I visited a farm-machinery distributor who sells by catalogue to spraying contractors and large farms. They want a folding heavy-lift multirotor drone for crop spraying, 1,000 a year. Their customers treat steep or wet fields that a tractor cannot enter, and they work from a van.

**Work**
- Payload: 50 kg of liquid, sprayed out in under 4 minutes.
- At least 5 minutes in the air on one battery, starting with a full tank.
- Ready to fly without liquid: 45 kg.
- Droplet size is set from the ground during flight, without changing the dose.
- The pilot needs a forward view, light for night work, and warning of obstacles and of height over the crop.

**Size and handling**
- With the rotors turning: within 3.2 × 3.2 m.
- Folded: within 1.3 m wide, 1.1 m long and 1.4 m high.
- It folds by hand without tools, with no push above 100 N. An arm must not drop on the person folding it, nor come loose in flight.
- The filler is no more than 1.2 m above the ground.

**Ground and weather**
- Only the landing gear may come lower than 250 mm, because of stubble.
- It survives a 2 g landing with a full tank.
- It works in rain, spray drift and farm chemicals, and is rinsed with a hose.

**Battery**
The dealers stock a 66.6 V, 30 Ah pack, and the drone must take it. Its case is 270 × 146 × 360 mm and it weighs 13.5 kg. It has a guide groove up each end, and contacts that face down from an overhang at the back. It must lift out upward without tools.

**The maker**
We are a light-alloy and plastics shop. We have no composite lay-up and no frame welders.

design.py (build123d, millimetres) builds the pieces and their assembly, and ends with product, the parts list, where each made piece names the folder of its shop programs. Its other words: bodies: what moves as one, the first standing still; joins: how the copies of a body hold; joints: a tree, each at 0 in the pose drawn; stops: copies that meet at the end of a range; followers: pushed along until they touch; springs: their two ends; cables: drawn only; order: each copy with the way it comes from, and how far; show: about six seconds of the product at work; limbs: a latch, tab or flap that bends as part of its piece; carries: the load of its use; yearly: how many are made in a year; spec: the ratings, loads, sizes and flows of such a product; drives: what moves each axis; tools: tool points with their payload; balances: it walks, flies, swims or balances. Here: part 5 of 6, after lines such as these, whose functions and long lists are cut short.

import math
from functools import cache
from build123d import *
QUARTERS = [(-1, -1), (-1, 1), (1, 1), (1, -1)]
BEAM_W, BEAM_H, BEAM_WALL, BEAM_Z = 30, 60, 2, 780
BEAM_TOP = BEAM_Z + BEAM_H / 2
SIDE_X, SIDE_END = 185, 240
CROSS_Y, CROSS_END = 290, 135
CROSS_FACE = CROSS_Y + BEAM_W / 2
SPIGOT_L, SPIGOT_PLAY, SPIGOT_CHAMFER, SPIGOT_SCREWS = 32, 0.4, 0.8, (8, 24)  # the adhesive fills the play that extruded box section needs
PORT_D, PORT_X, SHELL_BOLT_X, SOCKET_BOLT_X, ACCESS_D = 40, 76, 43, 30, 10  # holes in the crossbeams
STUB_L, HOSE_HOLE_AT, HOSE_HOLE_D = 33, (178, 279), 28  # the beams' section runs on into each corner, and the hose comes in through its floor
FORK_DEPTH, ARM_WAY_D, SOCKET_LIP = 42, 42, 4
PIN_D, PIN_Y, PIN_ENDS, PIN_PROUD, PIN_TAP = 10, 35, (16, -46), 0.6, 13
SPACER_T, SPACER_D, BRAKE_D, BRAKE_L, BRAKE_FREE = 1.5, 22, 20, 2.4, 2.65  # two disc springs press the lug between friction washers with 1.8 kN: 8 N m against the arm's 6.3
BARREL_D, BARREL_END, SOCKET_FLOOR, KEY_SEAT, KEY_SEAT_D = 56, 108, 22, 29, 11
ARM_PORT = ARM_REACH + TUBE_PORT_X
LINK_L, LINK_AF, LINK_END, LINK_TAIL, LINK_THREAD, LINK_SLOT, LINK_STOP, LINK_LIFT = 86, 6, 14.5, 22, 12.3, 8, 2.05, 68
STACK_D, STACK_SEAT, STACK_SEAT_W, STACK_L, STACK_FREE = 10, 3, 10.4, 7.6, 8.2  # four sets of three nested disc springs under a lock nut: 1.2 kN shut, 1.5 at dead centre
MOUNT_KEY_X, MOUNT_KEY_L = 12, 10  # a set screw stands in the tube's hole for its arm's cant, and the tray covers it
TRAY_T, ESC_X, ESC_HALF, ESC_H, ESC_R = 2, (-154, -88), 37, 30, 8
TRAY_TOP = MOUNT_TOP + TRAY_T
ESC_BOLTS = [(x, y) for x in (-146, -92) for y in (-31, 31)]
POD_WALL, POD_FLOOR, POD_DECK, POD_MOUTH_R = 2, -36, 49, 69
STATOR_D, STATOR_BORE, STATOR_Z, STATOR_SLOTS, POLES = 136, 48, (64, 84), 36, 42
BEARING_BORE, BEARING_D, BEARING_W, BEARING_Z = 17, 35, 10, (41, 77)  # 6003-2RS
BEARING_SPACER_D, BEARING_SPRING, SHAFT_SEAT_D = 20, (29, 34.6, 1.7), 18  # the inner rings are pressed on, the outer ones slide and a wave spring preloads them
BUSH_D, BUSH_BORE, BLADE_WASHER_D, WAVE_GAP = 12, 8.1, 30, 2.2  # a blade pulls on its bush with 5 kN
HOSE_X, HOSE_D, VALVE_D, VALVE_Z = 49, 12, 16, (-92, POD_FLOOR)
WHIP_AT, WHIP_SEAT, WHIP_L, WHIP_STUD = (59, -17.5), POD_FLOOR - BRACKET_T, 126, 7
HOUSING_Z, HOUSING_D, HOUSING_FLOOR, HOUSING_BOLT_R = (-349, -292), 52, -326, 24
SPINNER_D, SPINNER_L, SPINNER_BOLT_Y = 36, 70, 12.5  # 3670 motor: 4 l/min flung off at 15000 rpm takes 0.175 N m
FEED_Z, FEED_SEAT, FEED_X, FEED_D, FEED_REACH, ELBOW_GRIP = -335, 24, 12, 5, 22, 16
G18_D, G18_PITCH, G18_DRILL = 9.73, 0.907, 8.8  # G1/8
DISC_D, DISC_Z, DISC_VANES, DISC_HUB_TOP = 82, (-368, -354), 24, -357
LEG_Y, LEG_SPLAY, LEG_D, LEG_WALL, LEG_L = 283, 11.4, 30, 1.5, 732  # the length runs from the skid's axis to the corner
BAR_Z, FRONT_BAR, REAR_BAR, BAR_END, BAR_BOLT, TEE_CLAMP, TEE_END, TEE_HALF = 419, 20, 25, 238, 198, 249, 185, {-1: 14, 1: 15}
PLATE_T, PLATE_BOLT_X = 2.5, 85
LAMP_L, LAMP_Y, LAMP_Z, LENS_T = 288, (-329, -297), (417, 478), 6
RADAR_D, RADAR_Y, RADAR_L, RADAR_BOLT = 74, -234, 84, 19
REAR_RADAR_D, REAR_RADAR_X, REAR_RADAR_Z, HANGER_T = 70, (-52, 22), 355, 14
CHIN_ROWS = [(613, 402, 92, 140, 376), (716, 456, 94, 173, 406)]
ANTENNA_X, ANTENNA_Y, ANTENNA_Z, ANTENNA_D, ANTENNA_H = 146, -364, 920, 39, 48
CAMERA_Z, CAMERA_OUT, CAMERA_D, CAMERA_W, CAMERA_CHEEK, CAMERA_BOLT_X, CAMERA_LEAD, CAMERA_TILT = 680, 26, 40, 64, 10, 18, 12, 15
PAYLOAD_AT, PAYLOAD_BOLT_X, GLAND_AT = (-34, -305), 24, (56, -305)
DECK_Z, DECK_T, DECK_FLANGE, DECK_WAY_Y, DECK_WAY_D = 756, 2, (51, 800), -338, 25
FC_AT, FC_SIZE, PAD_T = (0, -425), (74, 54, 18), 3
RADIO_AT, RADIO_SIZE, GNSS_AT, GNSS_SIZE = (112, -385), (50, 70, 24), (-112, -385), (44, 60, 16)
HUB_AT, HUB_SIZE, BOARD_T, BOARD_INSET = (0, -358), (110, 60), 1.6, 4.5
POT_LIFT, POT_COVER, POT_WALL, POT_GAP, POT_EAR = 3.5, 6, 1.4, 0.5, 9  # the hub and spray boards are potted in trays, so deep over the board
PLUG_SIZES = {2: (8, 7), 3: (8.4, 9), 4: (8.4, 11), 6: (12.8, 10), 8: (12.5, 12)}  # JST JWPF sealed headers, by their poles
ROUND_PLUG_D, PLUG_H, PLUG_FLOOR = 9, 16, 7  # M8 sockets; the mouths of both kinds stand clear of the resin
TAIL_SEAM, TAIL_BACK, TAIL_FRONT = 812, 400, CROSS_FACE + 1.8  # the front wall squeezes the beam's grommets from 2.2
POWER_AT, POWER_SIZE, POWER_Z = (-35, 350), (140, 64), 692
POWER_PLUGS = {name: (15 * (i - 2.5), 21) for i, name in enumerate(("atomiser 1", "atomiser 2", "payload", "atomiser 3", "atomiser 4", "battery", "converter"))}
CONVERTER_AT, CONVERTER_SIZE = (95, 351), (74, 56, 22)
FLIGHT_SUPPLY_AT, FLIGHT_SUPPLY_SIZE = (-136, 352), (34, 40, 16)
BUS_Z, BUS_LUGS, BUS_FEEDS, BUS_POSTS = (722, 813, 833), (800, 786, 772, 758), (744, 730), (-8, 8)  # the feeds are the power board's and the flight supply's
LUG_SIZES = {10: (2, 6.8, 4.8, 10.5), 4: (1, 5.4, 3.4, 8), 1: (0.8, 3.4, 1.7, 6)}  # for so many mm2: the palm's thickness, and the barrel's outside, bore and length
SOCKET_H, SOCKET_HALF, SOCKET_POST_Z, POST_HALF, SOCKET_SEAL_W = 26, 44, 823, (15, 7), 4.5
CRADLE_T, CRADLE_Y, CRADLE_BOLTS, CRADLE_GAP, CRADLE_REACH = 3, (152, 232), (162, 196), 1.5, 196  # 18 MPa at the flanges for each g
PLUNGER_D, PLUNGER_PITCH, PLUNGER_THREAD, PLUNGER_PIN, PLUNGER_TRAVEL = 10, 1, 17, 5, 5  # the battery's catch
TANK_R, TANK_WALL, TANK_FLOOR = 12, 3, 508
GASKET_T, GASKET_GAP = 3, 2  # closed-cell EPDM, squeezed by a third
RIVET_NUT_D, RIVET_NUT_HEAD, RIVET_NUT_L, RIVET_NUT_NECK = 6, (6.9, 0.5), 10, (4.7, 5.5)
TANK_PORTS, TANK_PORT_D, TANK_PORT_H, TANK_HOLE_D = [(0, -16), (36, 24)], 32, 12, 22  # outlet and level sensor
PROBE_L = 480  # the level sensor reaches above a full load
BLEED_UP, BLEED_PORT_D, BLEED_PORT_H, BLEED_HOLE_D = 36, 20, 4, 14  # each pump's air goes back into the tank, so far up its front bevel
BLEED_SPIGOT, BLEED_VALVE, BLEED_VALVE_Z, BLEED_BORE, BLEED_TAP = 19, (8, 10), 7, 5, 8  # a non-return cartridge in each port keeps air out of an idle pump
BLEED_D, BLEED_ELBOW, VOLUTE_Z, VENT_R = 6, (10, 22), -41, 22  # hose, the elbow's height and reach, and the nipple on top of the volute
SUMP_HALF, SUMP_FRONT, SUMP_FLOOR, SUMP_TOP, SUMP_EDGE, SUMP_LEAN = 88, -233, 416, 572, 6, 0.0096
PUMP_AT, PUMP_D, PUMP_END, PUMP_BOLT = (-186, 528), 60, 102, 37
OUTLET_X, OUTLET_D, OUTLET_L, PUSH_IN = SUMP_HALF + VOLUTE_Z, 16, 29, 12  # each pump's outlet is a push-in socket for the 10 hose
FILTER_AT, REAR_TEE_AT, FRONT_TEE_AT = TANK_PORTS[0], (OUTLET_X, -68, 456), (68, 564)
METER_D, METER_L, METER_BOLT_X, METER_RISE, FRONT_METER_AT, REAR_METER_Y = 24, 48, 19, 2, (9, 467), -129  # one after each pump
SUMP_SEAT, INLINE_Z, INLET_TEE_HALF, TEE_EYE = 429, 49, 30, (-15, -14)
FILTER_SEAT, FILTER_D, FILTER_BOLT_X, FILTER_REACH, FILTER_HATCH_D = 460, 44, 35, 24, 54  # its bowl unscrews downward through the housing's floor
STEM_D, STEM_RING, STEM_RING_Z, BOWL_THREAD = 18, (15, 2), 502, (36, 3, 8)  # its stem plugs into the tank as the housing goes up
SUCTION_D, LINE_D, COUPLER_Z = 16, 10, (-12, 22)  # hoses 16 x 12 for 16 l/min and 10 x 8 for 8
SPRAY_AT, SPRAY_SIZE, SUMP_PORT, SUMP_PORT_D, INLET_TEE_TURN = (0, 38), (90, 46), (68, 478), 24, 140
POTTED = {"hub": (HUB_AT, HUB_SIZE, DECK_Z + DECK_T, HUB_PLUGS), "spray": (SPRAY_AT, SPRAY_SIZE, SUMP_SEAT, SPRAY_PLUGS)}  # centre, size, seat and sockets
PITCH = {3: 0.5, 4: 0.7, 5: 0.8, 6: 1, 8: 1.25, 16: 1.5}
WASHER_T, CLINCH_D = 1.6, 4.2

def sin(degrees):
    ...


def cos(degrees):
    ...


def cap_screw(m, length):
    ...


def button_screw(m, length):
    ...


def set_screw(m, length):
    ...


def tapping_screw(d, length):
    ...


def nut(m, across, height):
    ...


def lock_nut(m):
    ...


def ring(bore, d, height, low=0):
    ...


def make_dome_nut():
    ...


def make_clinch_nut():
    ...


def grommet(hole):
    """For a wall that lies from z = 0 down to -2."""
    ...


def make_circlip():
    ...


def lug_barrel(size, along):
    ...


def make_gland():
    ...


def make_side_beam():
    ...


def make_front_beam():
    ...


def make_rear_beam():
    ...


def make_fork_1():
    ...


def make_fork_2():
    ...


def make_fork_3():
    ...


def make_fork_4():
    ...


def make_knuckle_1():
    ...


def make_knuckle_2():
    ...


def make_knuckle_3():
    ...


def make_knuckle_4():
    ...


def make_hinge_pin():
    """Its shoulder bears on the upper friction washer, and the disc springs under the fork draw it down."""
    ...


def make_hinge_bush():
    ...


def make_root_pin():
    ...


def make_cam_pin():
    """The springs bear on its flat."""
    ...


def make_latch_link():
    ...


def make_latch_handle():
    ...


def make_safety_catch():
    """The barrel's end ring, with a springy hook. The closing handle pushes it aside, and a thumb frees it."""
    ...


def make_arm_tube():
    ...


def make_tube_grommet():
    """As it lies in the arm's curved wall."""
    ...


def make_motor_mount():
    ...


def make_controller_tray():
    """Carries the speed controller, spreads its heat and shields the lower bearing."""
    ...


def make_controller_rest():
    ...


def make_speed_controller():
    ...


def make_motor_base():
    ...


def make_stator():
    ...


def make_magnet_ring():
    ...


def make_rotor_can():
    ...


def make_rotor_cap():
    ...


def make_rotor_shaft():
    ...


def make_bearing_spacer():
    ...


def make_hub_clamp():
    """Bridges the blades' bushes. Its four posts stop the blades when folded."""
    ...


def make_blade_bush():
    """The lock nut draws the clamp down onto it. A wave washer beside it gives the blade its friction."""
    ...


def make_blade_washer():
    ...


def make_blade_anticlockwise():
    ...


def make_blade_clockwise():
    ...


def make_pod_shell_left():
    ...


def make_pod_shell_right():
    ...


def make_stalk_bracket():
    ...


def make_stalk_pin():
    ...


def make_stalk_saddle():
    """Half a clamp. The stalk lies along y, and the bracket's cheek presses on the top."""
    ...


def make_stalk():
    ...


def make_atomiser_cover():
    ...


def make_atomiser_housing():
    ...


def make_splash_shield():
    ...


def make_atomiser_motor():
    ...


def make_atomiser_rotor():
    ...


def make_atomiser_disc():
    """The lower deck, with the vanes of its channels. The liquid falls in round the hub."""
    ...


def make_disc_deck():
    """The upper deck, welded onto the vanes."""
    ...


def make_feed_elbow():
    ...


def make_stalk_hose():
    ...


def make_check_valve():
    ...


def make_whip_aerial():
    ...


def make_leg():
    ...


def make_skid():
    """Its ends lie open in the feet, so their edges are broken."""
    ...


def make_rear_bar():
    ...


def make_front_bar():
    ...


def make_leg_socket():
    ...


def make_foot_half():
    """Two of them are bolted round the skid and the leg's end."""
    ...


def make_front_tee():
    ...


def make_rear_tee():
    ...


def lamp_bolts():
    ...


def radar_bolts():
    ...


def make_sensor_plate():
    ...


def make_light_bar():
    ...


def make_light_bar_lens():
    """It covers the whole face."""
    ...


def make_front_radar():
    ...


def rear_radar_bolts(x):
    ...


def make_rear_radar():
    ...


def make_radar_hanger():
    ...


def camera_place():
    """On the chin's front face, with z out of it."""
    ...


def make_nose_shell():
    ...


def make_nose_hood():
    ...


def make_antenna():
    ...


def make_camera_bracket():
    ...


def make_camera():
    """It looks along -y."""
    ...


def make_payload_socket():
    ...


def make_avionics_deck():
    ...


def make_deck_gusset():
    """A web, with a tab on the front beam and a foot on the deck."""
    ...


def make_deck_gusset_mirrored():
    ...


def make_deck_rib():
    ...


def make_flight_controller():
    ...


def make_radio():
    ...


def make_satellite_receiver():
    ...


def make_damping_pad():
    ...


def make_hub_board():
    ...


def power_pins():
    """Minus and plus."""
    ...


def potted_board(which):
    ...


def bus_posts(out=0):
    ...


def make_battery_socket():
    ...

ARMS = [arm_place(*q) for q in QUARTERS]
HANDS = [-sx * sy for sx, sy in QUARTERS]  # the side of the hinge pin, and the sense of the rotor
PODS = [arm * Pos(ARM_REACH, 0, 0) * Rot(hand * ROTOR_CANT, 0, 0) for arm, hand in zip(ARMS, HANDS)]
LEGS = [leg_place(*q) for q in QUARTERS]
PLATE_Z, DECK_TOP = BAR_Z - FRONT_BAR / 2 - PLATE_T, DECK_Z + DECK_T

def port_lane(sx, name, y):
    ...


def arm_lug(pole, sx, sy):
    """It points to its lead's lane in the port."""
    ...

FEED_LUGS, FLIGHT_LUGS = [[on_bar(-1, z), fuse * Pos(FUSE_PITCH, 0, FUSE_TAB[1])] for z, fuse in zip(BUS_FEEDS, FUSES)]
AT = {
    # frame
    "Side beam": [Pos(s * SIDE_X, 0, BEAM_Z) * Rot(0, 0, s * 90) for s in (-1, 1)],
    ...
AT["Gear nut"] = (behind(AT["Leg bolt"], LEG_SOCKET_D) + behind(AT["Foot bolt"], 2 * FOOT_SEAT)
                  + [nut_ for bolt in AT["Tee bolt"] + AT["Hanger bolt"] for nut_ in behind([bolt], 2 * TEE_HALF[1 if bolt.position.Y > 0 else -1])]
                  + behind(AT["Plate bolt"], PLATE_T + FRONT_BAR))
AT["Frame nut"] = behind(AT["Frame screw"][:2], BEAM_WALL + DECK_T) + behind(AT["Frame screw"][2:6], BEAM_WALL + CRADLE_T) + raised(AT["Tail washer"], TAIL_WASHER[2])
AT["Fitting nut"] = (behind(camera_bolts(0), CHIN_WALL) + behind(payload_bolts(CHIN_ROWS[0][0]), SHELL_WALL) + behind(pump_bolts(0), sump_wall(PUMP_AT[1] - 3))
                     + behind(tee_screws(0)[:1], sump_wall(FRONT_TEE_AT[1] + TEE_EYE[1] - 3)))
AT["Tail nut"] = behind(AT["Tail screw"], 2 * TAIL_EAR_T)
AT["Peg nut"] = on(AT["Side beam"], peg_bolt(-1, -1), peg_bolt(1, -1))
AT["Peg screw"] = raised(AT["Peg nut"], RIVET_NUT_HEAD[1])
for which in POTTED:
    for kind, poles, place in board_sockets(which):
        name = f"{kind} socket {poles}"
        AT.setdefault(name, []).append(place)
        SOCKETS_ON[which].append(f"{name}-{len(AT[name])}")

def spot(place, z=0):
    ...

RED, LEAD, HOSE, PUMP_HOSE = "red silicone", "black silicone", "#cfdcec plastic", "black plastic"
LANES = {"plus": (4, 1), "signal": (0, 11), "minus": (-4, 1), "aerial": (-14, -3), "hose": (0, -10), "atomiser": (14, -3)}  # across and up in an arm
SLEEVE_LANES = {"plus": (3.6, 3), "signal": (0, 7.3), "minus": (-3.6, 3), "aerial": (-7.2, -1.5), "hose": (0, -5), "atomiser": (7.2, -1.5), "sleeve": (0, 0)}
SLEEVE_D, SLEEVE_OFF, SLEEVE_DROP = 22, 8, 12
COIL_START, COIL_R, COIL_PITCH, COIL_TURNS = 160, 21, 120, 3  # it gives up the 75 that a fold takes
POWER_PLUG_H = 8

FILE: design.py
def cable(d, finish, *corners):
    """Straight runs between the corners. A corner is a point on the frame, or a body and a point. It bends with a little over three diameters, or with its fourth number."""
    owners, points = zip(*[c if isinstance(c[0], str) else ("frame", c) for c in corners])
    radii, points = [(*p, 3.05 * d)[3] for p in points], [Vector(tuple(p)[:3]) for p in points]
    ways = [(b - a).normalized() for a, b in zip(points, points[1:])]
    marks = [(owners[0], points[0], ways[0])]
    for owner, corner, r, before, after in zip(owners[1:], points[1:], radii[1:], ways, ways[1:]):
        reach = r * math.tan(math.radians(before.get_angle(after)) / 2)
        marks += [(owner, corner - before * reach, before), (owner, corner + after * reach, after)] if reach > 1 else [(owner, corner, (before + after).normalized())]
    marks.append((owners[-1], points[-1], ways[-1]))
    return {"d": d, "finish": finish, "through": [[owner, [round(v, 2) for v in point], [round(v, 4) for v in way]] for owner, point, way in marks]}


def at(place, *point):
    return tuple((place * Pos(*point)).position)


def in_arm(k, *points):
    return [(f"arm {k + 1}", at(ARMS[k], *p)) for p in points]


def in_pod(k, *points):
    return [(f"arm {k + 1}", at(PODS[k], *p)) for p in points]


def across_hinge(k, lane, start):
    """From so far back in the corner's chamber to the end of the knuckle."""
    y, z = SLEEVE_LANES[lane][0] - HANDS[k] * SLEEVE_OFF, SLEEVE_LANES[lane][1]
    return [at(ARMS[k], -start, y, z - SLEEVE_DROP), at(ARMS[k], -FORK_DEPTH, y, z - SLEEVE_DROP), *in_arm(k, (FORK_DEPTH, y, z), (BARREL_END, y, z))]


def along_arm(k, lane, start=84):
    """Through the hinge. It lies in a loose coil in the tube, which draws out when the arm folds."""
    first, end = 30 + 60 * list(LANES).index(lane), COIL_START + COIL_TURNS * COIL_PITCH + 40
    coil = [(COIL_START + i * COIL_PITCH / 4, COIL_R * cos(first + 90 * i), COIL_R * sin(first + 90 * i)) for i in range(4 * COIL_TURNS + 1)]
    return across_hinge(k, lane, start) + in_arm(k, *coil, (end, *LANES[lane]))


def in_front_beam(sx, across, z):
    """From a port into the way of the corner's spigot."""
    return [(sx * (PORT_X - 8 + across), -CROSS_FACE - 20, BEAM_Z + z / 4), (sx * (PORT_X + 5 + across), -CROSS_Y - across, BEAM_Z + 0.7 * z),
            (sx * (CROSS_END - SPIGOT_L), -CROSS_Y - across, BEAM_Z + z)]


def in_rear_beam(sx, lane, y, across, z):
    """From so far back in the tail, straight through its lane in the port's seal, and into the way of the corner's spigot."""
    return [port_lane(sx, lane, y), port_lane(sx, lane, CROSS_Y + across), (sx * (CROSS_END - SPIGOT_L + 4), CROSS_Y + across, BEAM_Z + z)]


def to_corner(sx, sy, across, z):
    return [(sx * (CROSS_END + 24), sy * (CROSS_Y + across), BEAM_Z + z)]


def in_side_beam(sx, start, across, z, end_z):
    """Round the corner at that end, and along the beam."""
    return [(sx * (SIDE_X + across), start * y, BEAM_Z + level) for y, level in ((CROSS_Y + across, z), (CRADLE_Y[0], z), (-CRADLE_Y[0], end_z))]


def out_of_side_beam(sx, sy, across, z):
    return [(sx * (SIDE_X + across), sy * (SIDE_END + 22), BEAM_Z + z)]


def potted_plug(which, name, rise):
    """Straight up from a socket on a potted board."""
    return [at(potted_board(which), *POTTED[which][3][name][2], BOARD_T + z) for z in (PLUG_FLOOR, PLUG_H + rise)]


def hub_plug(name, rise=18):
    return potted_plug("hub", name, rise)


def spray_plug(name, rise=22):
    return potted_plug("spray", name, rise)


def power_plug(name, rise=30):
    return [at(Pos(*POWER_AT, POWER_Z), *POWER_PLUGS[name], BOARD_T + z) for z in (0, POWER_PLUG_H + rise)]


def from_lug(lug, size, out):
    """From the mouth of its barrel, straight on for so far."""
    return [at(lug * lug_barrel(size, LUG_SIZES[size][3] + along), 0, 0, 0) for along in (-1, out)]


def to_chin(sx, dx, dy, top):
    """Down through the deck."""
    return [(sx * PORT_X + dx, DECK_WAY_Y + dy, z) for z in (top, DECK_Z - 30)]


def through_gland(dx, dy):
    return [(GLAND_AT[0] + dx, GLAND_AT[1] + dy, CHIN_ROWS[0][0] + z) for z in (30, -36)]


def module_side(size, centre, sx, dy, lift=0):
    """Into a socket in a cased module's side."""
    return [(centre[0] + sx * (size[0] / 2 + out), centre[1] + dy, DECK_TOP + lift + size[2] / 2 - 1) for out in (12, -4)]


cables, ESC_WELL, HUB_TOP = [], TRAY_TOP + 8, DECK_TOP + POT_LIFT + BOARD_T + PLUG_H
for k, (sx, sy) in enumerate(QUARTERS):
    n, end = k + 1, "front" if sy < 0 else "rear"
    for pole, lane, finish in ((1, "plus", RED), (-1, "minus", LEAD)):
        barrel, across = from_lug(arm_lug(pole, sx, sy), 10, 0)[0], -3.7 * pole
        way = [barrel, *in_rear_beam(sx, f"{end} {lane}", barrel[1], across - 5, 0)[:2], (sx * (CROSS_END - SPIGOT_L + 10), CROSS_Y + across, BEAM_Z + sy * 12)]
        way += to_corner(sx, 1, across, 12) if sy > 0 else in_side_beam(sx, 1, across, -12, 13) + out_of_side_beam(sx, -1, across, 13)
        cables.append(cable(7, finish, *way, *along_arm(k, lane), *in_arm(k, (ARM_PORT + 2, *LANES[lane]), (ARM_PORT + 2, LANES[lane][0], ESC_WELL))))
    way = hub_plug(f"speed controller {n}", 18 + 6 * (sy > 0)) + in_front_beam(sx, 3, -sy * 20)
    way += to_corner(sx, -1, 3, 20) if sy < 0 else in_side_beam(sx, -1, 3, -20, 20) + out_of_side_beam(sx, 1, 3, 20)
    cables.append(cable(4, LEAD, *way, *along_arm(k, "signal"), *in_arm(k, (ARM_PORT - 5, *LANES["signal"]), (ARM_PORT - 5, 0, ESC_WELL))))
    way = power_plug(f"atomiser {n}") + in_rear_beam(sx, f"{end} atomiser", POWER_AT[1] + 23, -3, sy * 20)
    way += to_corner(sx, 1, -3, 20) if sy > 0 else in_side_beam(sx, 1, -3, -20, 20) + out_of_side_beam(sx, -1, -3, 20)
    cables.append(cable(SLEEVE_D, "black fabric", *across_hinge(k, "sleeve", FORK_DEPTH + 20)))
    y, z = LANES["atomiser"]
    cables.append(cable(4, LEAD, *way, *along_arm(k, "atomiser"), *in_pod(k, (43, y, z), (43, y, -29), (10, 8, -29), (10, 8, HOUSING_FLOOR + SPINNER_L))))
    cables += [cable(4, LEAD, *in_pod(k, (ESC_X[1], y, TRAY_TOP + 6), (-57, y, TRAY_TOP + 6), (-57, y, STATOR_Z[0] - 6))) for y in (-8, 0, 8)]
    if sy < 0:
        start = module_side(RADIO_SIZE, RADIO_AT, -1, 19.5 if sx > 0 else 6.5)[::-1]
        start += [(72, -345, 790)] if sx > 0 else [(66, -378.5, 816), (-66, -345, 816)]
        cables.append(cable(3, LEAD, *start, *in_front_beam(sx, -3, 14), *to_corner(sx, -1, -3, 14), *along_arm(k, "aerial"),
                            *in_pod(k, (20, *LANES["aerial"]), (*WHIP_AT, LANES["aerial"][1]), (*WHIP_AT, WHIP_SEAT + 6))))
        tee_x, tee_y, tee_z = AT["Line tee"][0].position
        start = [(tee_x + sx * 14, tee_y, tee_z), (sx * 208, tee_y, tee_z, 70), (sx * 198, -262, 680, 150), (sx * 185, -271, 738)]  # outside the nose's corner
    else:
        tee_x, tee_y, tee_z = AT["Line tee"][1].position
        cables.append(cable(LINE_D, HOSE, (tee_x + sx * 14, tee_y, tee_z), (sx * (SUMP_HALF + COUPLER_Z[0] + 14), tee_y, tee_z)))
        start = [(sx * (SUMP_HALF + COUPLER_Z[1] - 14), tee_y, tee_z), (sx * 146, tee_y, tee_z, 34), (sx * 153, 14, 470, 45), (sx * 181, 45, 556, 55), (sx * 177, 175, 598, 150), (sx * 178, 258, 680, 70),
                 (sx * HOSE_HOLE_AT[0], HOSE_HOLE_AT[1] - 4, 725)]
    cables.append(cable(LINE_D, HOSE, *start, *along_arm(k, "hose", 104), *in_pod(k, (-80, *LANES["hose"]), (0, 0, 0), (HOSE_X - 8, 0, 0))))
# tail to nose
supply_x, supply_y, supply_z = FLIGHT_SUPPLY_SIZE[0] / 2 - 4, FLIGHT_SUPPLY_AT[1] + 6.5, POWER_Z + FLIGHT_SUPPLY_SIZE[2] / 2 - 1
converter_x, converter_y, converter_z = CONVERTER_SIZE[0] / 2 - 4, CONVERTER_AT[1] + 13, POWER_Z + CONVERTER_SIZE[2] / 2 - 1
for feed, flight, pin, y, finish in zip(FEED_LUGS, FLIGHT_LUGS, power_pins(), (supply_y + 1.5, supply_y - 1.5), (LEAD, RED)):  # plugged in from above once the bars are in
    inlet = at(Pos(*POWER_AT, POWER_Z), *pin, BOARD_T)
    cables.append(cable(4, finish, *from_lug(feed, 4, 14), (*inlet[:2], BUS_FEEDS[0]), inlet))
    cables.append(cable(2, finish, *from_lug(flight, 1, 16), (-108, y, BUS_FEEDS[1]), (-108, y, supply_z), (FLIGHT_SUPPLY_AT[0] + supply_x, y, supply_z)))
cables += [
    cable(3, LEAD, (0, TAIL_FRONT - GASKET_GAP, SOCKET_POST_Z), (0, POWER_AT[1] + POWER_PLUGS["battery"][1], SOCKET_POST_Z), *power_plug("battery")[::-1]),
    cable(3, LEAD, (FLIGHT_SUPPLY_AT[0] - supply_x, supply_y, supply_z), (-165, supply_y, supply_z), (-165, supply_y, 735), (-76, 378, 750), *in_rear_beam(-1, "flight", 350, 0, -22),
          *in_side_beam(-1, 1, 0, -22, -17), (-SIDE_X, -CROSS_Y, BEAM_Z - 17), *in_front_beam(-1, 0, -17)[::-1], (-66, -345, 794), (-66, FC_AT[1], 794),
          (-FC_SIZE[0] / 2 - 22, FC_AT[1], DECK_TOP + PAD_T + FC_SIZE[2] / 2 - 1), module_side(FC_SIZE, FC_AT, -1, 0, PAD_T)[1]),
    cable(4, LEAD, *power_plug("converter", 40), (44, converter_y, 741.6), (44, converter_y, converter_z), (CONVERTER_AT[0] - converter_x, converter_y, converter_z)),
    cable(4, LEAD, (CONVERTER_AT[0] + converter_x, CONVERTER_AT[1], converter_z), (152, CONVERTER_AT[1], converter_z), (152, CONVERTER_AT[1], 745), *in_rear_beam(1, "nose", 345, 3, -20),
          *in_side_beam(1, 1, 3, -20, -12), (SIDE_X + 3, -CROSS_Y + 3, BEAM_Z - 12), *in_front_beam(1, -3, -12)[::-1], *hub_plug("supply", 30)[::-1]),
    cable(4, LEAD, *power_plug("payload", 36), *in_rear_beam(-1, "nose", 378, 3, -20), *in_side_beam(-1, 1, 3, -20, -12), (-SIDE_X - 3, -CROSS_Y + 3, BEAM_Z - 12),
          *in_front_beam(-1, -3, -12)[:0:-1], *to_chin(-1, 0, 2, BEAM_Z), (PAYLOAD_AT[0] - 3, PAYLOAD_AT[1], 660), (PAYLOAD_AT[0] - 3, PAYLOAD_AT[1], CHIN_ROWS[0][0] + 14))]
# nose
lamp_back, radar_top = (70, LAMP_Y[1], sum(LAMP_Z) / 2 + 3.5), (0, RADAR_Y, PLATE_Z + 6)
rear_leg = [at(LEGS[2], -LEG_D / 2 - 6, 0, z) for z in (LEG_L - 50, 425)]
cables += [
    cable(3, LEAD, *hub_plug("payload", 30), *to_chin(-1, 0, -4, HUB_TOP + 30), (PAYLOAD_AT[0] + 3, PAYLOAD_AT[1], 660), (PAYLOAD_AT[0] + 3, PAYLOAD_AT[1], CHIN_ROWS[0][0] + 14)),
    cable(3, LEAD, *hub_plug("camera"), *to_chin(-1, 5, -4, HUB_TOP + 18), at(camera_place(), 0, CAMERA_LEAD, -25), at(camera_place(), 0, CAMERA_LEAD, 12)),
    cable(3, LEAD, *hub_plug("lamp", 22), *to_chin(1, -4, -4, HUB_TOP + 22), *through_gland(-1.8, 0), (70, -258, 576), (70, -258, lamp_back[2]), lamp_back),
    cable(3, LEAD, *hub_plug("front radar"), *to_chin(1, 3, -4, HUB_TOP + 18), *through_gland(1.8, 0), (74, -258, 576), (74, -258, 445), (0, RADAR_Y, 436), radar_top),
    cable(3, LEAD, *hub_plug("rear radar", 30), *in_front_beam(1, 0, -18), *in_side_beam(1, -1, -6, -16, -20), (SIDE_X - 1, 284, BEAM_Z - 18), (SIDE_X - 1, 284, 725), *rear_leg,
          (TEE_END, LEG_Y, BAR_Z + 17.5), (90, LEG_Y + 2, BAR_Z + 17), (62, LEG_Y + 17, BAR_Z + 8), (62, LEG_Y + 17, REAR_RADAR_Z + 25), (58, LEG_Y, REAR_RADAR_Z), (REAR_RADAR_X[1], LEG_Y, REAR_RADAR_Z)),
    cable(3, LEAD, *hub_plug("flight bus", 22), (-FC_SIZE[0] / 2 - 12, FC_AT[1] + 13, HUB_TOP + 22), *module_side(FC_SIZE, FC_AT, -1, 13, PAD_T)),
    cable(3, LEAD, *hub_plug("flight motors", 28), (FC_SIZE[0] / 2 + 12, FC_AT[1], HUB_TOP + 28), *module_side(FC_SIZE, FC_AT, 1, 0, PAD_T)),
    cable(3, LEAD, *hub_plug("radio"), (RADIO_AT[0] - RADIO_SIZE[0] / 2 - 12, RADIO_AT[1] - 6.5, HUB_TOP + 18), *module_side(RADIO_SIZE, RADIO_AT, -1, -6.5)),
    cable(3, LEAD, *hub_plug("satellite receiver"), (GNSS_AT[0] + GNSS_SIZE[0] / 2 + 12, GNSS_AT[1], HUB_TOP + 18), *module_side(GNSS_SIZE, GNSS_AT, 1, 0))]
cables += [cable(3, LEAD, *module_side(GNSS_SIZE, GNSS_AT, 1, dy)[::-1], (GNSS_AT[0] + GNSS_SIZE[0] / 2 + 12, GNSS_AT[1] + dy, 830),
                 (s * ANTENNA_X, ANTENNA_Y, 865), (s * ANTENNA_X, ANTENNA_Y, ANTENNA_Z - 10)) for s, dy in ((-1, 13), (1, -13))]
# under the tank
line_z, (pump_y, pump_z), (front_meter, rear_meter) = SUMP_SEAT + INLINE_Z, PUMP_AT, AT["Flowmeter"]
inlet, (front_x, front_y, front_z), (rear_x, rear_y, rear_z) = AT["Inlet tee"][0], *[place.position for place in AT["Line tee"]]
outlet_z, meter_floor, meter_top = pump_z - OUTLET_L + PUSH_IN, METER_L / 2 - PUSH_IN, METER_D / 2 + 6
level_loop = [(*TANK_PORTS[1], 461), (48, 50, 461), (44, 82, 476), (-44, 82, 476), (-44, 76, 500), (30, 76, 500)]  # 300 long: the housing can hang 150 below the tank
cables += [
    cable(6, LEAD, (*PAYLOAD_AT, CHIN_ROWS[0][0] - 14), (*PAYLOAD_AT, 579), (-20, -221, 582), (-20, -221, 488), (-70, -216, 484), (-72, -150, 484), (-76, 15, 480), *spray_plug("supply", 26)[::-1]),
    *[cable(3, LEAD, (s * 76, pump_y + PUMP_D / 2, pump_z), (s * 76, -135, pump_z), (s * 76, -90, 492), (s * 76, 5, 488), (s * 52, 42, 488), *spray_plug(f"pump {n}", 36)[::-1]) for n, s in ((1, -1), (2, 1))],
    cable(3, LEAD, at(front_meter, 0, 0, meter_top), at(front_meter, 0, 0, meter_top + 11), (30, -160, 494), (36, -8, 486), *spray_plug("flowmeter 1", 34)[::-1]),
    cable(3, LEAD, at(rear_meter, 0, 0, meter_top), at(rear_meter, 0, 0, meter_top + 11), (38, -8, 481), (12, 22, 481), *spray_plug("flowmeter 2", 30)[::-1]),
    cable(3, LEAD, (*TANK_PORTS[1], TANK_FLOOR - TANK_PORT_H - 22), *level_loop, *spray_plug("level", 44)[::-1]),
    *[cable(BLEED_D, PUMP_HOSE, (seat.position.X, pump_y, pump_z + VENT_R - 5), (seat.position.X, pump_y, pump_z + VENT_R + 7), at(seat, BLEED_ELBOW[1] + 19, 0, BLEED_ELBOW[0]),
            at(seat, BLEED_ELBOW[1] - ELBOW_GRIP, 0, BLEED_ELBOW[0])) for seat in AT["Bleed elbow"]],
    cable(SUCTION_D, PUMP_HOSE, (0, FILTER_AT[1] - FILTER_REACH + 12, line_z), at(inlet, 0, (line_z - pump_z) / sin(INLET_TEE_TURN), 0), at(inlet, 0, 14 - INLET_TEE_HALF, 0)),
    cable(LINE_D, PUMP_HOSE, (-OUTLET_X, pump_y, outlet_z), (-OUTLET_X, pump_y, FRONT_METER_AT[1]), at(front_meter, 0, -meter_floor, METER_RISE)),
    cable(LINE_D, PUMP_HOSE, at(front_meter, 0, meter_floor, METER_RISE), (60, pump_y, FRONT_METER_AT[1]), (front_x, front_y, 470), (front_x, front_y, front_z - 14)),
    cable(LINE_D, PUMP_HOSE, (OUTLET_X, pump_y, outlet_z), (OUTLET_X, pump_y, rear_z), at(rear_meter, 0, -meter_floor, METER_RISE)),
    cable(LINE_D, PUMP_HOSE, at(rear_meter, 0, meter_floor, METER_RISE), (rear_x, rear_y - 14, rear_z))]

# ======== Pieces

ALLOY, SHEET, STEEL, MARINE_STEEL, NYLON = "aluminium 6061-T6", "aluminium 5052-H32", "stainless steel 303", "stainless steel 316", "PA6-GF30"
CAST_ALLOY, BLACK_POWDER = "aluminium A356", "#222326 paint"  # the foundry delivers it in the T6 temper
PIN_STEEL = "stainless steel 420"
BLACK, DARK, BLACK_STEEL = "#222326 anodised aluminium", "#2b2c2f plastic", "#1e1e20 stainless steel"
PUMP = "brushless motor 67 V 30 W with current-limiting driver and impeller pump head, push-in 10 outlet and 6 vent, 8 l/min at 0.8 bar"
FILTER = "suction filter 50 mesh, 18 mm stem, push-in 16, with FKM seals, a drain cock and a valve that shuts as the bowl is unscrewed"


def made(folder, material, finish, **more):
    return {"folder": folder, "material": material, "finish": finish, **more}


def unit(name, material, finish, grams, **more):
    return {"bought": name, "material": material, "finish": finish, "grams": grams, **more}


def stainless(size, finish="stainless steel"):
    return {"bought": f"{size} stainless", "finish": finish}


def thread(d, begin, end, male=False, pitch=None):
    return {"male": male, "d": d, "pitch": pitch or PITCH[d], "from": list(begin), "to": list(end)}


pieces = {
    "Side beam": made("side_beam", ALLOY, BLACK),
    "Front beam": made("front_beam", ALLOY, BLACK),
    "Rear beam": made("rear_beam", ALLOY, BLACK),
    "Fork 1": made("fork_1", CAST_ALLOY, BLACK_POWDER),
    "Fork 2": made("fork_2", CAST_ALLOY, BLACK_POWDER),
    "Fork 3": made("fork_3", CAST_ALLOY, BLACK_POWDER),
    "Fork 4": made("fork_4", CAST_ALLOY, BLACK_POWDER),
    "Knuckle 1": made("knuckle_1", CAST_ALLOY, BLACK_POWDER),
    "Knuckle 2": made("knuckle_2", CAST_ALLOY, BLACK_POWDER),
    "Knuckle 3": made("knuckle_3", CAST_ALLOY, BLACK_POWDER),
    "Knuckle 4": made("knuckle_4", CAST_ALLOY, BLACK_POWDER),
    "Hinge pin": made("hinge_pin", PIN_STEEL, "stainless steel"),
    "Root pin": made("root_pin", PIN_STEEL, "stainless steel", threads=[thread(4, (-4, 0, 0), (4, 0, 0))]),
    "Cam pin": made("cam_pin", PIN_STEEL, "stainless steel"),
    "Latch link": made("latch_link", MARINE_STEEL, "stainless steel", threads=[thread(4, (0, 0, z), (0, 0, z + LINK_THREAD), True) for z in (0, LINK_L - LINK_THREAD)]),
    "Latch handle": made("latch_handle", ALLOY, BLACK),
    "Motor mount": made("motor_mount", ALLOY, BLACK),
    "Controller tray": made("controller_tray", SHEET, BLACK),
    "Motor base": made("motor_base", ALLOY, BLACK),
    "Pod shell left": made("pod_shell_left", "ASA", DARK),
    "Pod shell right": made("pod_shell_right", "ASA", DARK),
    "Rotor cap": made("rotor_cap", ALLOY, BLACK),
    "Rotor can": made("rotor_can", ALLOY, BLACK),
    "Rotor shaft": made("rotor_shaft", STEEL, "stainless steel"),
    "Hub clamp": made("hub_clamp", ALLOY, BLACK),
    "Blade bush": made("blade_bush", STEEL, "stainless steel"),
    "Blade washer": made("blade_washer", "acetal (POM)", "black plastic"),
    "Stalk bracket": made("stalk_bracket", SHEET, BLACK),
    "Stalk": made("stalk", ALLOY, BLACK),
    "Stalk pin": made("stalk_pin", ALLOY, BLACK),
    "Atomiser cover": made("atomiser_cover", "ASA", DARK),
    "Atomiser housing": made("atomiser_housing", ALLOY, BLACK),
    "Splash shield": made("splash_shield", SHEET, BLACK),
    "Atomiser disc": made("atomiser_disc", NYLON, DARK),
    "Disc deck": made("disc_deck", NYLON, DARK),
    "Leg socket": made("leg_socket", ALLOY, BLACK),
    "Leg": made("leg", ALLOY, BLACK),
    "Foot half": made("foot_half", "PA6", DARK),
    "Skid": made("skid", ALLOY, BLACK),
    "Front tee": made("front_tee", NYLON, DARK),
    "Rear tee": made("rear_tee", NYLON, DARK),
    "Front bar": made("front_bar", ALLOY, BLACK),
    "Rear bar": made("rear_bar", ALLOY, BLACK),
    "Sensor plate": made("sensor_plate", SHEET, BLACK),
    "Radar hanger": made("radar_hanger", NYLON, DARK),
    "Avionics deck": made("avionics_deck", SHEET, BLACK),
    "Hub board": made("hub_board", "FR4", "green"),
    "Damping pad": made("damping_pad", "foam", "black foam"),
    "Nose shell": made("nose_shell", "ASA", "#8f9193 plastic"),
    "Camera bracket": made("camera_bracket", "ASA", DARK),
    "Nose hood": made("nose_hood", "ASA", "#2f8ff0 plastic"),
    "Bus bar": made("bus_bar", "copper", "tin"),
    "Tail shell": made("tail_shell", "ASA", DARK),
    "Power board": made("power_board", "FR4", "green"),
    "Tail cover": made("tail_cover", "ASA", "#2f8ff0 plastic"),
    "Battery cradle": made("battery_cradle", SHEET, BLACK),
    "Battery guide": made("battery_guide", "acetal (POM)", "black plastic"),
    "Catch block": made("catch_block", ALLOY, BLACK),
    "Tank": made("tank", "HDPE", "#d6d6d4 plastic"),
    "Tank boss": made("tank_boss", "HDPE", "#d6d6d4 plastic"),
    "Tank peg": made("tank_peg", "HDPE", "#d6d6d4 plastic"),
    "Tank port": made("tank_port", "HDPE", "#d6d6d4 plastic"),
    "Neck ring": made("neck_ring", "HDPE", "#d6d6d4 plastic"),
    "Cap gasket": made("cap_gasket", "foam", "black foam"),
    "Filler cap": made("filler_cap", "PP", DARK),
    "Pump housing": made("pump_housing", "ASA", DARK),
    "Spray board": made("spray_board", "FR4", "green"),
    "Safety catch": made("safety_catch", "ASA", DARK),
    "Controller rest": made("controller_rest", NYLON, DARK),
    "Bearing spacer": made("bearing_spacer", ALLOY, BLACK),
    "Deck gusset": made("deck_gusset", SHEET, BLACK),
    "Deck gusset mirrored": made("deck_gusset_mirrored", SHEET, BLACK),
    "Deck rib": made("deck_rib", SHEET, BLACK),
    "Outlet port": made("outlet_port", "HDPE", "#d6d6d4 plastic"),
    "Bleed port": made("bleed_port", "HDPE", "#d6d6d4 plastic", threads=[thread(G18_D, (0, 0, -BLEED_PORT_H), (0, 0, BLEED_TAP - BLEED_PORT_H), pitch=G18_PITCH)]),
    "Potting tray": made("potting_tray", "ASA", DARK),
    "Stalk saddle": made("stalk_saddle", NYLON, DARK),
    "Hub tray": made("hub_tray", "ASA", DARK),
    "Socket gasket": made("socket_gasket", "foam", "black foam"),
    "Fuse carrier": made("fuse_carrier", "PA6-GF30 V0", DARK),
    "Beam grommet": unit("rubber grommet for a 40 mm hole, 40 x 32, 2 mm panel", "rubber", "black rubber", 6.9, flexible=True),
    "Hinge spacer": unit("friction washer 10.3 x 22 x 1.5, moulded brake lining", "phenolic laminate", "black plastic", 0.8),
    "Hinge spring": unit(f"two nested stainless disc springs DIN 2093 A20, 20 x 10.2 x 1.1, free length {BRAKE_FREE}", "stainless steel", BLACK_STEEL, 4),
    "Pin washer": unit("large washer ISO 7093 M6 A2, 6.4 x 18 x 1.6", "stainless steel", BLACK_STEEL, 2.8),
    "Latch spring": unit(f"stack of 12 stainless disc springs DIN 2093 10 x 4.2 x 0.6, each 0.85 high, in four opposed sets of three nested, free length {STACK_FREE}", "stainless steel", BLACK_STEEL, 3.6),
    "Hinge bush": unit("wrapped bush ISO 3547 10 x 12 x 15, PTFE on a stainless back", "stainless steel", "stainless steel", 3.7),
    "Arm tube": unit("roll-wrapped carbon fibre tube 50 x 46 x 731 with an insulating glass outer ply, cut and drilled", "carbon fibre", "#26272a plastic", 340),
    "Tube grommet": unit("rubber grommet for a 25 mm hole, 25 x 19, 2 mm panel", "rubber", "black rubber", 3, flexible=True),
    "Speed controller": unit("field-oriented speed controller 80 V 120 A, 200 A peak, potted, PWM input", "aluminium", "#2b2c2f paint", 280, threads=[thread(3, (x, y, 0), (x, y, 8)) for x, y in ESC_BOLTS]),
    "Stator": unit("frameless outrunner motor 136 x 20, 36N42P, 60 KV, 67 V, 15 N m, 28 N m peak", "electrical steel", "copper", 920),
    "Magnet ring": unit("frameless outrunner motor 136 x 20, 36N42P, 60 KV, 67 V, 15 N m, 28 N m peak", "steel", "nickel", 295),
    "Circlip": unit("stainless shaft circlip DIN 471 17 x 1, groove 16.2 x 1.1", "stainless steel", BLACK_STEEL, 0.8, flexible=True),
    "Bearing spring": unit("stainless bearing preload wave spring for a 35 bore, 34.6 x 29 x 0.4, free height 3.8, 60 N at its working height of 1.7", "stainless steel", BLACK_STEEL, 0.9),
    "Blade clockwise": unit("folding propeller blade 48 x 18 inch, carbon fibre, clockwise", "carbon fibre", "#26272a plastic", 170),
    "Blade anticlockwise": unit("folding propeller blade 48 x 18 inch, carbon fibre, anticlockwise", "carbon fibre", "#26272a plastic", 170),
    "Check valve": unit("anti-drip check valve, angled, push-in 10 to 12, M16 x 1.5 bulkhead, opens at 0.2 bar, FKM seat", "PP", "black plastic", 18, threads=[thread(16, (0, 0, POD_FLOOR), (0, 0, POD_FLOOR - 14), True)]),
    "Whip aerial": unit("whip aerial 2.4 GHz, M6 stud", "TPE", "#26272a plastic", 12, threads=[thread(6, (0, 0, 0), (0, 0, WHIP_STUD), True)]),
    "Stalk washer": unit("large washer ISO 7093 M6 A2, 6.4 x 18 x 1.6", "stainless steel", BLACK_STEEL, 2.8),
    "Stalk hose": unit("polyurethane tube 12 x 8, 253 long", "polyurethane", "#cfdcec plastic", 19),
    "Feed elbow": unit("push-in elbow G1/8, 12 mm tube, swivelling", "PBT", "black plastic", 16, threads=[thread(G18_D, (0, 0, 0), (0, 0, -6), True, G18_PITCH)]),
    "Atomiser motor": unit("sealed brushless motor 3670 with driver, 67 V 320 W, 500 W peak, 15000 rpm", "aluminium", BLACK, 165, threads=[thread(3, (0, s * SPINNER_BOLT_Y, HOUSING_FLOOR), (0, s * SPINNER_BOLT_Y, HOUSING_FLOOR + 8)) for s in (-1, 1)]),
    "Atomiser rotor": unit("sealed brushless motor 3670 with driver, 67 V 320 W, 500 W peak, 15000 rpm", "stainless steel", "stainless steel", 90, threads=[thread(5, (0, 0, DISC_Z[0] + 1), (0, 0, DISC_Z[0] - 5), True)]),
    "Light bar": unit("LED light bar 12 V 24 W, IP67, two M4 holes in its feet", "aluminium", "#b4b4b4 paint", 270, threads=[thread(4, (x, y, PLATE_Z + PLATE_T), (x, y, PLATE_Z + PLATE_T + 9)) for x, y in lamp_bolts()]),
    "Light bar lens": unit("LED light bar 12 V 24 W, IP67, two M4 holes in its feet", "PC", "#d9d6cc plastic", 95),
    "Front radar": unit("obstacle radar 24 GHz, 12 V 4 W, CAN, IP67", "PC", "#4a4c50 plastic", 170, threads=[thread(4, (x, y - RADAR_Y, 0), (x, y - RADAR_Y, -9)) for x, y in radar_bolts()]),
    "Rear radar": unit("height radar 24 GHz, 12 V 3 W, CAN, IP67", "PC", "#3a3c40 plastic", 140, threads=[thread(4, spot(p), spot(p, -9)) for p in rear_radar_bolts(REAR_RADAR_X[1])]),
    "Deck grommet": unit("rubber grommet for a 25 mm hole, 25 x 19, 2 mm panel", "rubber", "black rubber", 3, flexible=True),
    "Flight controller": unit("flight controller 5 V 5 W, two supply inputs, two processors, two inertial sensors, barometer, two CAN buses, PWM outputs, IP67 with sealed keyed plugs", "aluminium", "#55585c paint", 100),
    "Radio": unit("control and video radio 2.4 GHz, 12 V 8 W, IP67 with sealed keyed plugs", "aluminium", BLACK, 105),
    "Satellite receiver": unit("RTK satellite receiver for two antennas, with compass, 5 V 2 W, IP67 with sealed keyed plugs", "aluminium", BLACK, 60),
    "Camera": unit("pilot camera 12 V 2 W, IP67", "aluminium", "#9a9a9a paint", 70, threads=[thread(4, (s * CAMERA_W / 2, 0, 0), (s * (CAMERA_W / 2 - 8), 0, 0)) for s in (-1, 1)]),
    "Payload socket": unit("keyed circular flange socket, 8 poles, 100 V 10 A, IP67", "PA6", "black plastic", 24),
    "Antenna": unit("helical satellite antenna, active, 5 V, M8 stud", "ASA", "#26272a plastic", 25, threads=[thread(8, (0, 0, 0), (0, 0, -10), True)]),
    "Battery socket": unit("six-blade battery socket 100 V 300 A, 600 A peak, with four data blades, two guide pilots and M6 posts", "PA6-GF30", "black plastic", 170, threads=[thread(6, spot(p), spot(p, -12)) for p in bus_posts()] + [thread(5, (s * SOCKET_BOLT_X, CROSS_Y, BEAM_TOP), (s * SOCKET_BOLT_X, CROSS_Y, BEAM_TOP + 13)) for s in (-1, 1)]),
    "Cable lug": unit("bare ring terminal 10 mm2, M6", "copper", "tin", 3.6),
    "Feed lug": unit("bare ring terminal 4 to 6 mm2, M6", "copper", "tin", 1.9),
    "Flight lug": unit("bare ring terminal 0.5 to 1.5 mm2, M6", "copper", "tin", 1),
    "Feed fuse": unit("bolt-down fuse 80 V DC 40 A, breaks 3 kA, M6 tabs at 30", "PA6-GF30", "#e0a020 plastic", 4),
    "Flight fuse": unit("bolt-down fuse 80 V DC 5 A, breaks 3 kA, M6 tabs at 30", "PA6-GF30", "#b08050 plastic", 4),
    "Tail gasket": unit("self-adhesive closed-cell EPDM sponge strip 3 x 3, 880 long, ends butted and bonded", "foam", "black foam", 2),
    "Tail washer": unit("sealing washer M5, 5.3 x 16, stainless with a bonded EPDM face", "stainless steel", "stainless steel", 1.5),
    "Drain valve": unit("push-in umbrella drain valve for a 5 hole", "silicone", "black rubber", 0.2),
    "Port seal left": unit("re-enterable duct sealing putty", "rubber", "grey rubber", 5),
    "Port seal right": unit("re-enterable duct sealing putty", "rubber", "grey rubber", 5),
    "Converter": unit("DC converter 36 to 90 V in, 12 V 10 A out, potted", "aluminium", "aluminium", 160),
    "Flight supply": unit("DC converter 36 to 90 V in, 5 V 3 A out, potted", "aluminium", "aluminium", 35),
    "Plunger body": unit("index plunger M10x1, pin 5, travel 5, sprung, without rest position", "zinc steel", "zinc steel", 10, threads=[thread(PLUNGER_D, (0, 0, -1), (0, 0, -PLUNGER_THREAD), True, PLUNGER_PITCH)]),
    "Plunger pin": unit("index plunger M10x1, pin 5, travel 5, sprung, without rest position", "steel", "black plastic", 10),

    "Battery": unit("plug-in lithium battery pack in a hard case, 18S 66.6 V 30 Ah, 600 A peak, with protection, fuse, thermistors, switch and CAN", "PC-ABS", "#2c2e31 plastic", 13500),
    "Bleed elbow": unit("push-in restrictor elbow G1/8, 6 mm tube, 1 mm orifice, swivelling, with seal", "PBT", "black plastic", 8, threads=[thread(G18_D, (0, 0, 0), (0, 0, -6), True, G18_PITCH)]),
    "Level sensor": unit(f"capacitive level probe {PROBE_L} long, M16 x 1.5, with seal, 5 V", "PP", "black plastic", 45, threads=[thread(16, (0, 0, 0), (0, 0, 14), True)]),
    "Strainer": unit("filler basket strainer 164, 30 mesh", "PP", "white plastic", 55),
    "Vent valve": unit("push-in tank vent valve for a 12 hole", "rubber FKM", "black rubber", 2),
    "Pump": unit(PUMP, "PP", "#1e1f21 plastic", 230),
    "Pump impeller": unit(PUMP, "PPS", "black plastic", 60),
    "Inlet tee": unit("push-in reducing tee, 16 mm branch, 12 mm run", "PBT", "black plastic", 25),
    "Line filter": unit(FILTER, "PP", "#4a4c50 plastic", 40, threads=[thread(BOWL_THREAD[0], (0, 0, 0), (0, 0, BOWL_THREAD[2] + 0.5), pitch=BOWL_THREAD[1])]),
    "Filter bowl": unit(FILTER, "PP", "#1e1f21 plastic", 30, threads=[thread(BOWL_THREAD[0], (0, 0, 0), (0, 0, BOWL_THREAD[2]), True, BOWL_THREAD[1])]),
    "Potting": unit("soft polyurethane potting resin, poured", "polyurethane", "black plastic", 36),
    "Hub potting": unit("soft polyurethane potting resin, poured", "polyurethane", "black plastic", 54),
    **{f"Sealed socket {poles}": unit(f"sealed board header JST JWPF, {poles} poles, keyed, latching, 100 V 3 A, IPX7 with its lead's plug", "PBT", "white plastic", 0.6 + poles / 5) for poles in PLUG_SIZES},
    **{f"Round socket {poles}": unit(f"board socket M8, {poles} poles, keyed, 30 V, IP67 with its lead's plug", "PA6", "black plastic", 3) for poles in (3, 4, 5, 6)},
    "Flowmeter": unit("electromagnetic flowmeter 0.5 to 10 l/min, push-in 10, 5 V, IP67", "PP", "black plastic", 45),
    "Bleed valve": unit("non-return cartridge 8 x 10, press-in, unsprung FKM flap, opens at 2 mbar", "PP", "white plastic", 0.5),
    "Line tee": unit("self-sealing push-in tee with fixing eye, 10 mm tube", "PBT", "black plastic", 17),
    "Hose coupler": unit("self-sealing push-in bulkhead coupler, 10 mm tube, M16 x 1.5", "PBT", "black plastic", 11, threads=[thread(16, (0, 0, 0), (0, 0, COUPLER_Z[0]), True)]),
    "Beam screw": stainless("ISO7380 M5x14", BLACK_STEEL),
    "Frame screw": stainless("ISO4762 M5x12"),
    "Pin screw": stainless("ISO7380 M6x12", BLACK_STEEL),
    "Latch nut": stainless("ISO10511 M4"),
    "Mount key": stainless("ISO4026 M5x10"),
    "Rest screw": stainless("ISO7380 M3x12"),
    "Deck screw": stainless("ISO7380 M4x14"),
    "Deck nut": stainless("ISO10511 M4"),
    "Gusset screw": stainless("ISO7380 M5x14"),
    "Peg screw": stainless("ISO7380 M4x30", BLACK_STEEL),
    "Peg nut": unit("blind rivet nut M4, reduced head, sheet 0.5-3, steel", "zinc steel", "zinc steel", 1.1, threads=[thread(4, (0, 0, -RIVET_NUT_NECK[1]), (0, 0, -RIVET_NUT_L))]),
    "Stem ring": {"bought": "ORING 15x2", "material": "rubber FKM"},
    "Tube screw": stainless("ISO7380 M5x12"),
    "Clamp screw": stainless("ISO4762 M5x20"),
    "Controller screw": stainless("ISO7380 M3x8"),
    "Motor screw": stainless("ISO4762 M5x14"),
    "Bearing outer ring": {"bought": "BEARING 6003"},
    "Bearing inner ring": {"bought": "BEARING 6003"},
    "Pod screw": stainless("TAPPING 3.5x16", BLACK_STEEL),
    "Hub screw": stainless("ISO7380 M4x30", BLACK_STEEL),
    "Blade screw": stainless("ISO7380 M8x40", BLACK_STEEL),
    "Wave washer": unit("wave spring washer DIN 137 B 12 A2, 13 x 24 x 1.2, free height 2.5, at its working height of 2.2", "stainless steel", BLACK_STEEL, 3),
    "Blade nut": stainless("ISO7040 M8", BLACK_STEEL),
    "Bracket screw": stainless("ISO4762 M3x12", BLACK_STEEL),
    "Valve nut": stainless("ISO4035 M16x1.5", BLACK_STEEL),
    "Aerial nut": stainless("ISO4035 M6"),
    "Stalk screw": stainless("ISO7380 M6x12", BLACK_STEEL),
    "Cover screw": stainless("ISO4762 M3x10"),
    "Blanking screw": stainless("ISO7380 M3x6"),
    "Shield screw": stainless("ISO7380 M3x30"),
    "Disc nut": stainless("DIN1587 M5"),
    "Socket screw": stainless("ISO4762 M8x20"),
    "Leg bolt": stainless("ISO7380 M4x45", BLACK_STEEL),
    "Foot bolt": stainless("ISO7380 M4x40", BLACK_STEEL),
    "Tee bolt": stainless("ISO7380 M4x35"),
    "Plate bolt": stainless("ISO7380 M4x30"),
    "Sensor screw": stainless("ISO7380 M4x10"),
    "Hanger bolt": stainless("ISO7380 M4x35", BLACK_STEEL),
    "Hanger screw": stainless("ISO4762 M4x16", BLACK_STEEL),
    "Clinch nut": {"bought": "CLINCH M3"},
    "Module screw": stainless("ISO7380 M3x6"),
    "Camera screw": stainless("ISO7380 M4x8", BLACK_STEEL),
    "Fitting screw": stainless("ISO7380 M3x12", BLACK_STEEL),
    "Gland": {"bought": "GLAND M16", "finish": "black plastic"},
    "Gland nut": stainless("ISO4035 M16x1.5"),
    "Nose screw": stainless("ISO7380 M3x8"),
    "Antenna nut": stainless("ISO4035 M8"),
    "Post screw": stainless("ISO4762 M6x16"),
    "Lug screw": stainless("ISO7380 M6x8"),
    "Fuse nut": stainless("ISO4035 M6"),
    "Carrier screw": stainless("ISO7380 M3x8"),
    "Tail bolt": stainless("ISO4762 M5x16"),
    "Tail stud": stainless("ISO4026 M5x25"),
    "Board screw": stainless("TAPPING 2.9x9.5"),
    "Tail screw": stainless("ISO7380 M4x12", BLACK_STEEL),
    "Guide screw": stainless("TAPPING 3.5x9.5", BLACK_STEEL),
    "Catch screw": stainless("ISO7380 M4x10", BLACK_STEEL),
    "Housing screw": stainless("TAPPING 4.2x13"),
    "Coupler nut": stainless("ISO4035 M16x1.5"),
    "Plumbing screw": stainless("TAPPING 3.5x13"),
    "Gear nut": stainless("ISO10511 M4", BLACK_STEEL),
    "Frame nut": stainless("ISO7040 M5", BLACK_STEEL),
    "Fitting nut": stainless("ISO10511 M3"),
    "Tail nut": stainless("ISO10511 M4", BLACK_STEEL),
}


def placed(name, shape):
    return [place * shape for place in AT[name]]


if __name__ == "__main__":
    assembly = Compound(children=[
        *placed("Side beam", make_side_beam()),  # Side beam
        *placed("Front beam", make_front_beam()),  # Front beam
        *placed("Rear beam", make_rear_beam()),  # Rear beam
        *placed("Beam screw", button_screw(5, 14)),  # Beam screw
        *placed("Beam grommet", grommet(PORT_D)),  # Beam grommet
        *placed("Frame screw", cap_screw(5, 12)),  # Frame screw
        *placed("Hinge bush", make_hinge_bush()),  # Hinge bush
        *placed("Stalk saddle", make_stalk_saddle()),  # Stalk saddle
        *placed("Fork 1", make_fork_1()),  # Fork 1
        *placed("Fork 2", make_fork_2()),  # Fork 2
        *placed("Fork 3", make_fork_3()),  # Fork 3
        *placed("Fork 4", make_fork_4()),  # Fork 4
        *placed("Knuckle 1", make_knuckle_1()),  # Knuckle 1
        *placed("Knuckle 2", make_knuckle_2()),  # Knuckle 2
        *placed("Knuckle 3", make_knuckle_3()),  # Knuckle 3
        *placed("Knuckle 4", make_knuckle_4()),  # Knuckle 4
        *placed("Hinge pin", make_hinge_pin()),  # Hinge pin
        *placed("Hinge spacer", ring(PIN_D + 0.3, SPACER_D, SPACER_T)),  # Hinge spacer
        *placed("Hinge spring", ring(PIN_D + 0.2, BRAKE_D, BRAKE_L)),  # Hinge spring
        *placed("Pin washer", ring(6.4, 18, WASHER_T)),  # Pin washer
        *placed("Pin screw", button_screw(6, 12)),  # Pin screw
        *placed("Root pin", make_root_pin()),  # Root pin
        *placed("Cam pin", make_cam_pin()),  # Cam pin
        *placed("Latch link", make_latch_link()),  # Latch link
        *placed("Latch spring", ring(4.2, STACK_D, STACK_L)),  # Latch spring
        *placed("Latch nut", lock_nut(4)),  # Latch nut
        *placed("Safety catch", make_safety_catch()),  # Safety catch
        *placed("Latch handle", make_latch_handle()),  # Latch handle
        *placed("Arm tube", make_arm_tube()),  # Arm tube
        *placed("Tube screw", button_screw(5, 12)),  # Tube screw
        *placed("Tube grommet", make_tube_grommet()),  # Tube grommet
        *placed("Motor mount", make_motor_mount()),  # Motor mount
        *placed("Mount key", set_screw(5, MOUNT_KEY_L)),  # Mount key
        *placed("Clamp screw", cap_screw(5, 20)),  # Clamp screw
        *placed("Controller tray", make_controller_tray()),  # Controller tray
        *placed("Speed controller", make_speed_controller()),  # Speed controller
        *placed("Controller screw", button_screw(3, 8)),  # Controller screw
        *placed("Controller rest", make_controller_rest()),  # Controller rest
        *placed("Rest screw", button_screw(3, 12)),  # Rest screw
        *placed("Motor base", make_motor_base()),  # Motor base
        *placed("Motor screw", cap_screw(5, 14)),  # Motor screw
        *placed("Stator", make_stator()),  # Stator
        *placed("Bearing outer ring", ring(23, BEARING_D, BEARING_W)),  # Bearing outer ring
        *placed("Bearing inner ring", ring(BEARING_BORE, 22.8, BEARING_W)),  # Bearing inner ring
        *placed("Bearing spacer", make_bearing_spacer()),  # Bearing spacer
        *placed("Bearing spring", ring(*BEARING_SPRING)),  # Bearing spring
        *placed("Pod shell left", make_pod_shell_left()),  # Pod shell left
        *placed("Pod shell right", make_pod_shell_right()),  # Pod shell right
        *placed("Pod screw", tapping_screw(3.5, 16)),  # Pod screw
        *placed("Rotor cap", make_rotor_cap()),  # Rotor cap
        *placed("Rotor can", make_rotor_can()),  # Rotor can
        *placed("Magnet ring", make_magnet_ring()),  # Magnet ring
        *placed("Rotor shaft", make_rotor_shaft()),  # Rotor shaft
        *placed("Circlip", make_circlip()),  # Circlip
        *placed("Hub clamp", make_hub_clamp()),  # Hub clamp
        *placed("Hub screw", button_screw(4, 30)),  # Hub screw
        *placed("Blade screw", button_screw(8, 40)),  # Blade screw
        *placed("Blade bush", make_blade_bush()),  # Blade bush
        *placed("Blade washer", make_blade_washer()),  # Blade washer
        *placed("Wave washer", ring(13, 24, WAVE_GAP)),  # Wave washer
        *placed("Blade nut", lock_nut(8)),  # Blade nut
        *placed("Blade clockwise", make_blade_clockwise()),  # Blade clockwise
        *placed("Blade anticlockwise", make_blade_anticlockwise()),  # Blade anticlockwise
        *placed("Stalk bracket", make_stalk_bracket()),  # Stalk bracket
        *placed("Bracket screw", cap_screw(3, 12)),  # Bracket screw
        *placed("Check valve", make_check_valve()),  # Check valve
        *placed("Valve nut", nut(16, 24, 8)),  # Valve nut
        *placed("Whip aerial", make_whip_aerial()),  # Whip aerial
        *placed("Aerial nut", nut(6, 10, 3)),  # Aerial nut
        *placed("Stalk", make_stalk()),  # Stalk
        *placed("Stalk pin", make_stalk_pin()),  # Stalk pin
        *placed("Stalk washer", ring(6.4, 18, WASHER_T)),  # Stalk washer
        *placed("Stalk screw", button_screw(6, 12)),  # Stalk screw
        *placed("Stalk hose", make_stalk_hose()),  # Stalk hose
        *placed("Atomiser cover", make_atomiser_cover()),  # Atomiser cover
        *placed("Cover screw", cap_screw(3, 10)),  # Cover screw
        *placed("Atomiser housing", make_atomiser_housing()),  # Atomiser housing
        *placed("Blanking screw", button_screw(3, 6)),  # Blanking screw
        *placed("Splash shield", make_splash_shield()),  # Splash shield
        *placed("Shield screw", button_screw(3, 30)),  # Shield screw
        *placed("Feed elbow", make_feed_elbow()),  # Feed elbow
        *placed("Atomiser motor", make_atomiser_motor()),  # Atomiser motor
        *placed("Atomiser rotor", make_atomiser_rotor()),  # Atomiser rotor
        *placed("Atomiser disc", make_atomiser_disc()),  # Atomiser disc
        *placed("Disc deck", make_disc_deck()),  # Disc deck
        *placed("Disc nut", make_dome_nut()),  # Disc nut
        *placed("Leg socket", make_leg_socket()),  # Leg socket
        *placed("Socket screw", cap_screw(8, 20)),  # Socket screw
        *placed("Leg", make_leg()),  # Leg
        *placed("Leg bolt", button_screw(4, 45)),  # Leg bolt
        *placed("Foot half", make_foot_half()),  # Foot half
        *placed("Foot bolt", button_screw(4, 40)),  # Foot bolt
        *placed("Skid", make_skid()),  # Skid
        *placed("Front tee", make_front_tee()),  # Front tee
        *placed("Rear tee", make_rear_tee()),  # Rear tee
        *placed("Tee bolt", button_screw(4, 35)),  # Tee bolt
        *placed("Front bar", make_front_bar()),  # Front bar
        *placed("Rear bar", make_rear_bar()),  # Rear bar
        *placed("Sensor plate", make_sensor_plate()),  # Sensor plate
        *placed("Plate bolt", button_screw(4, 30)),  # Plate bolt
        *placed("Light bar", make_light_bar()),  # Light bar
        *placed("Light bar lens", make_light_bar_lens()),  # Light bar lens
        *placed("Front radar", make_front_radar()),  # Front radar
        *placed("Sensor screw", button_screw(4, 10)),  # Sensor screw
        *placed("Radar hanger", make_radar_hanger()),  # Radar hanger
        *placed("Rear radar", make_rear_radar()),  # Rear radar
        *placed("Hanger bolt", button_screw(4, 35)),  # Hanger bolt
        *placed("Hanger screw", cap_screw(4, 16)),  # Hanger screw
        *placed("Avionics deck", make_avionics_deck()),  # Avionics deck
        *placed("Deck gusset", make_deck_gusset()),  # Deck gusset
        *placed("Deck gusset mirrored", make_deck_gusset_mirrored()),  # Deck gusset mirrored
        *placed("Deck rib", make_deck_rib()),  # Deck rib
        *placed("Deck screw", button_screw(4, 14)),  # Deck screw
        *placed("Deck nut", lock_nut(4)),  # Deck nut
        *placed("Gusset screw", button_screw(5, 14)),  # Gusset screw
        *placed("Clinch nut", make_clinch_nut()),  # Clinch nut
        *placed("Deck grommet", grommet(DECK_WAY_D)),  # Deck grommet
        *placed("Hub board", make_hub_board()),  # Hub board
        *placed("Damping pad", make_damping_pad()),  # Damping pad
        *placed("Flight controller", make_flight_controller()),  # Flight controller
        *placed("Radio", make_radio()),  # Radio
        *placed("Satellite receiver", make_satellite_receiver()),  # Satellite receiver
        *placed("Module screw", button_screw(3, 6)),  # Module screw
        *placed("Nose shell", make_nose_shell()),  # Nose shell
        *placed("Camera bracket", make_camera_bracket()),  # Camera bracket
        *placed("Camera", make_camera()),  # Camera
        *placed("Camera screw", button_screw(4, 8)),  # Camera screw
        *placed("Payload socket", make_payload_socket()),  # Payload socket
        *placed("Fitting screw", button_screw(3, 12)),  # Fitting screw
        *placed("Gland", make_gland()),  # Gland
        *placed("Gland nut", nut(16, 24, 8)),  # Gland nut
        *placed("Nose hood", make_nose_hood()),  # Nose hood
        *placed("Nose screw", button_screw(3, 8)),  # Nose screw
        *placed("Antenna", make_antenna()),  # Antenna
        *placed("Antenna nut", nut(8, 13, 4)),  # Antenna nut
        *placed("Battery socket", make_battery_socket()),  # Battery socket
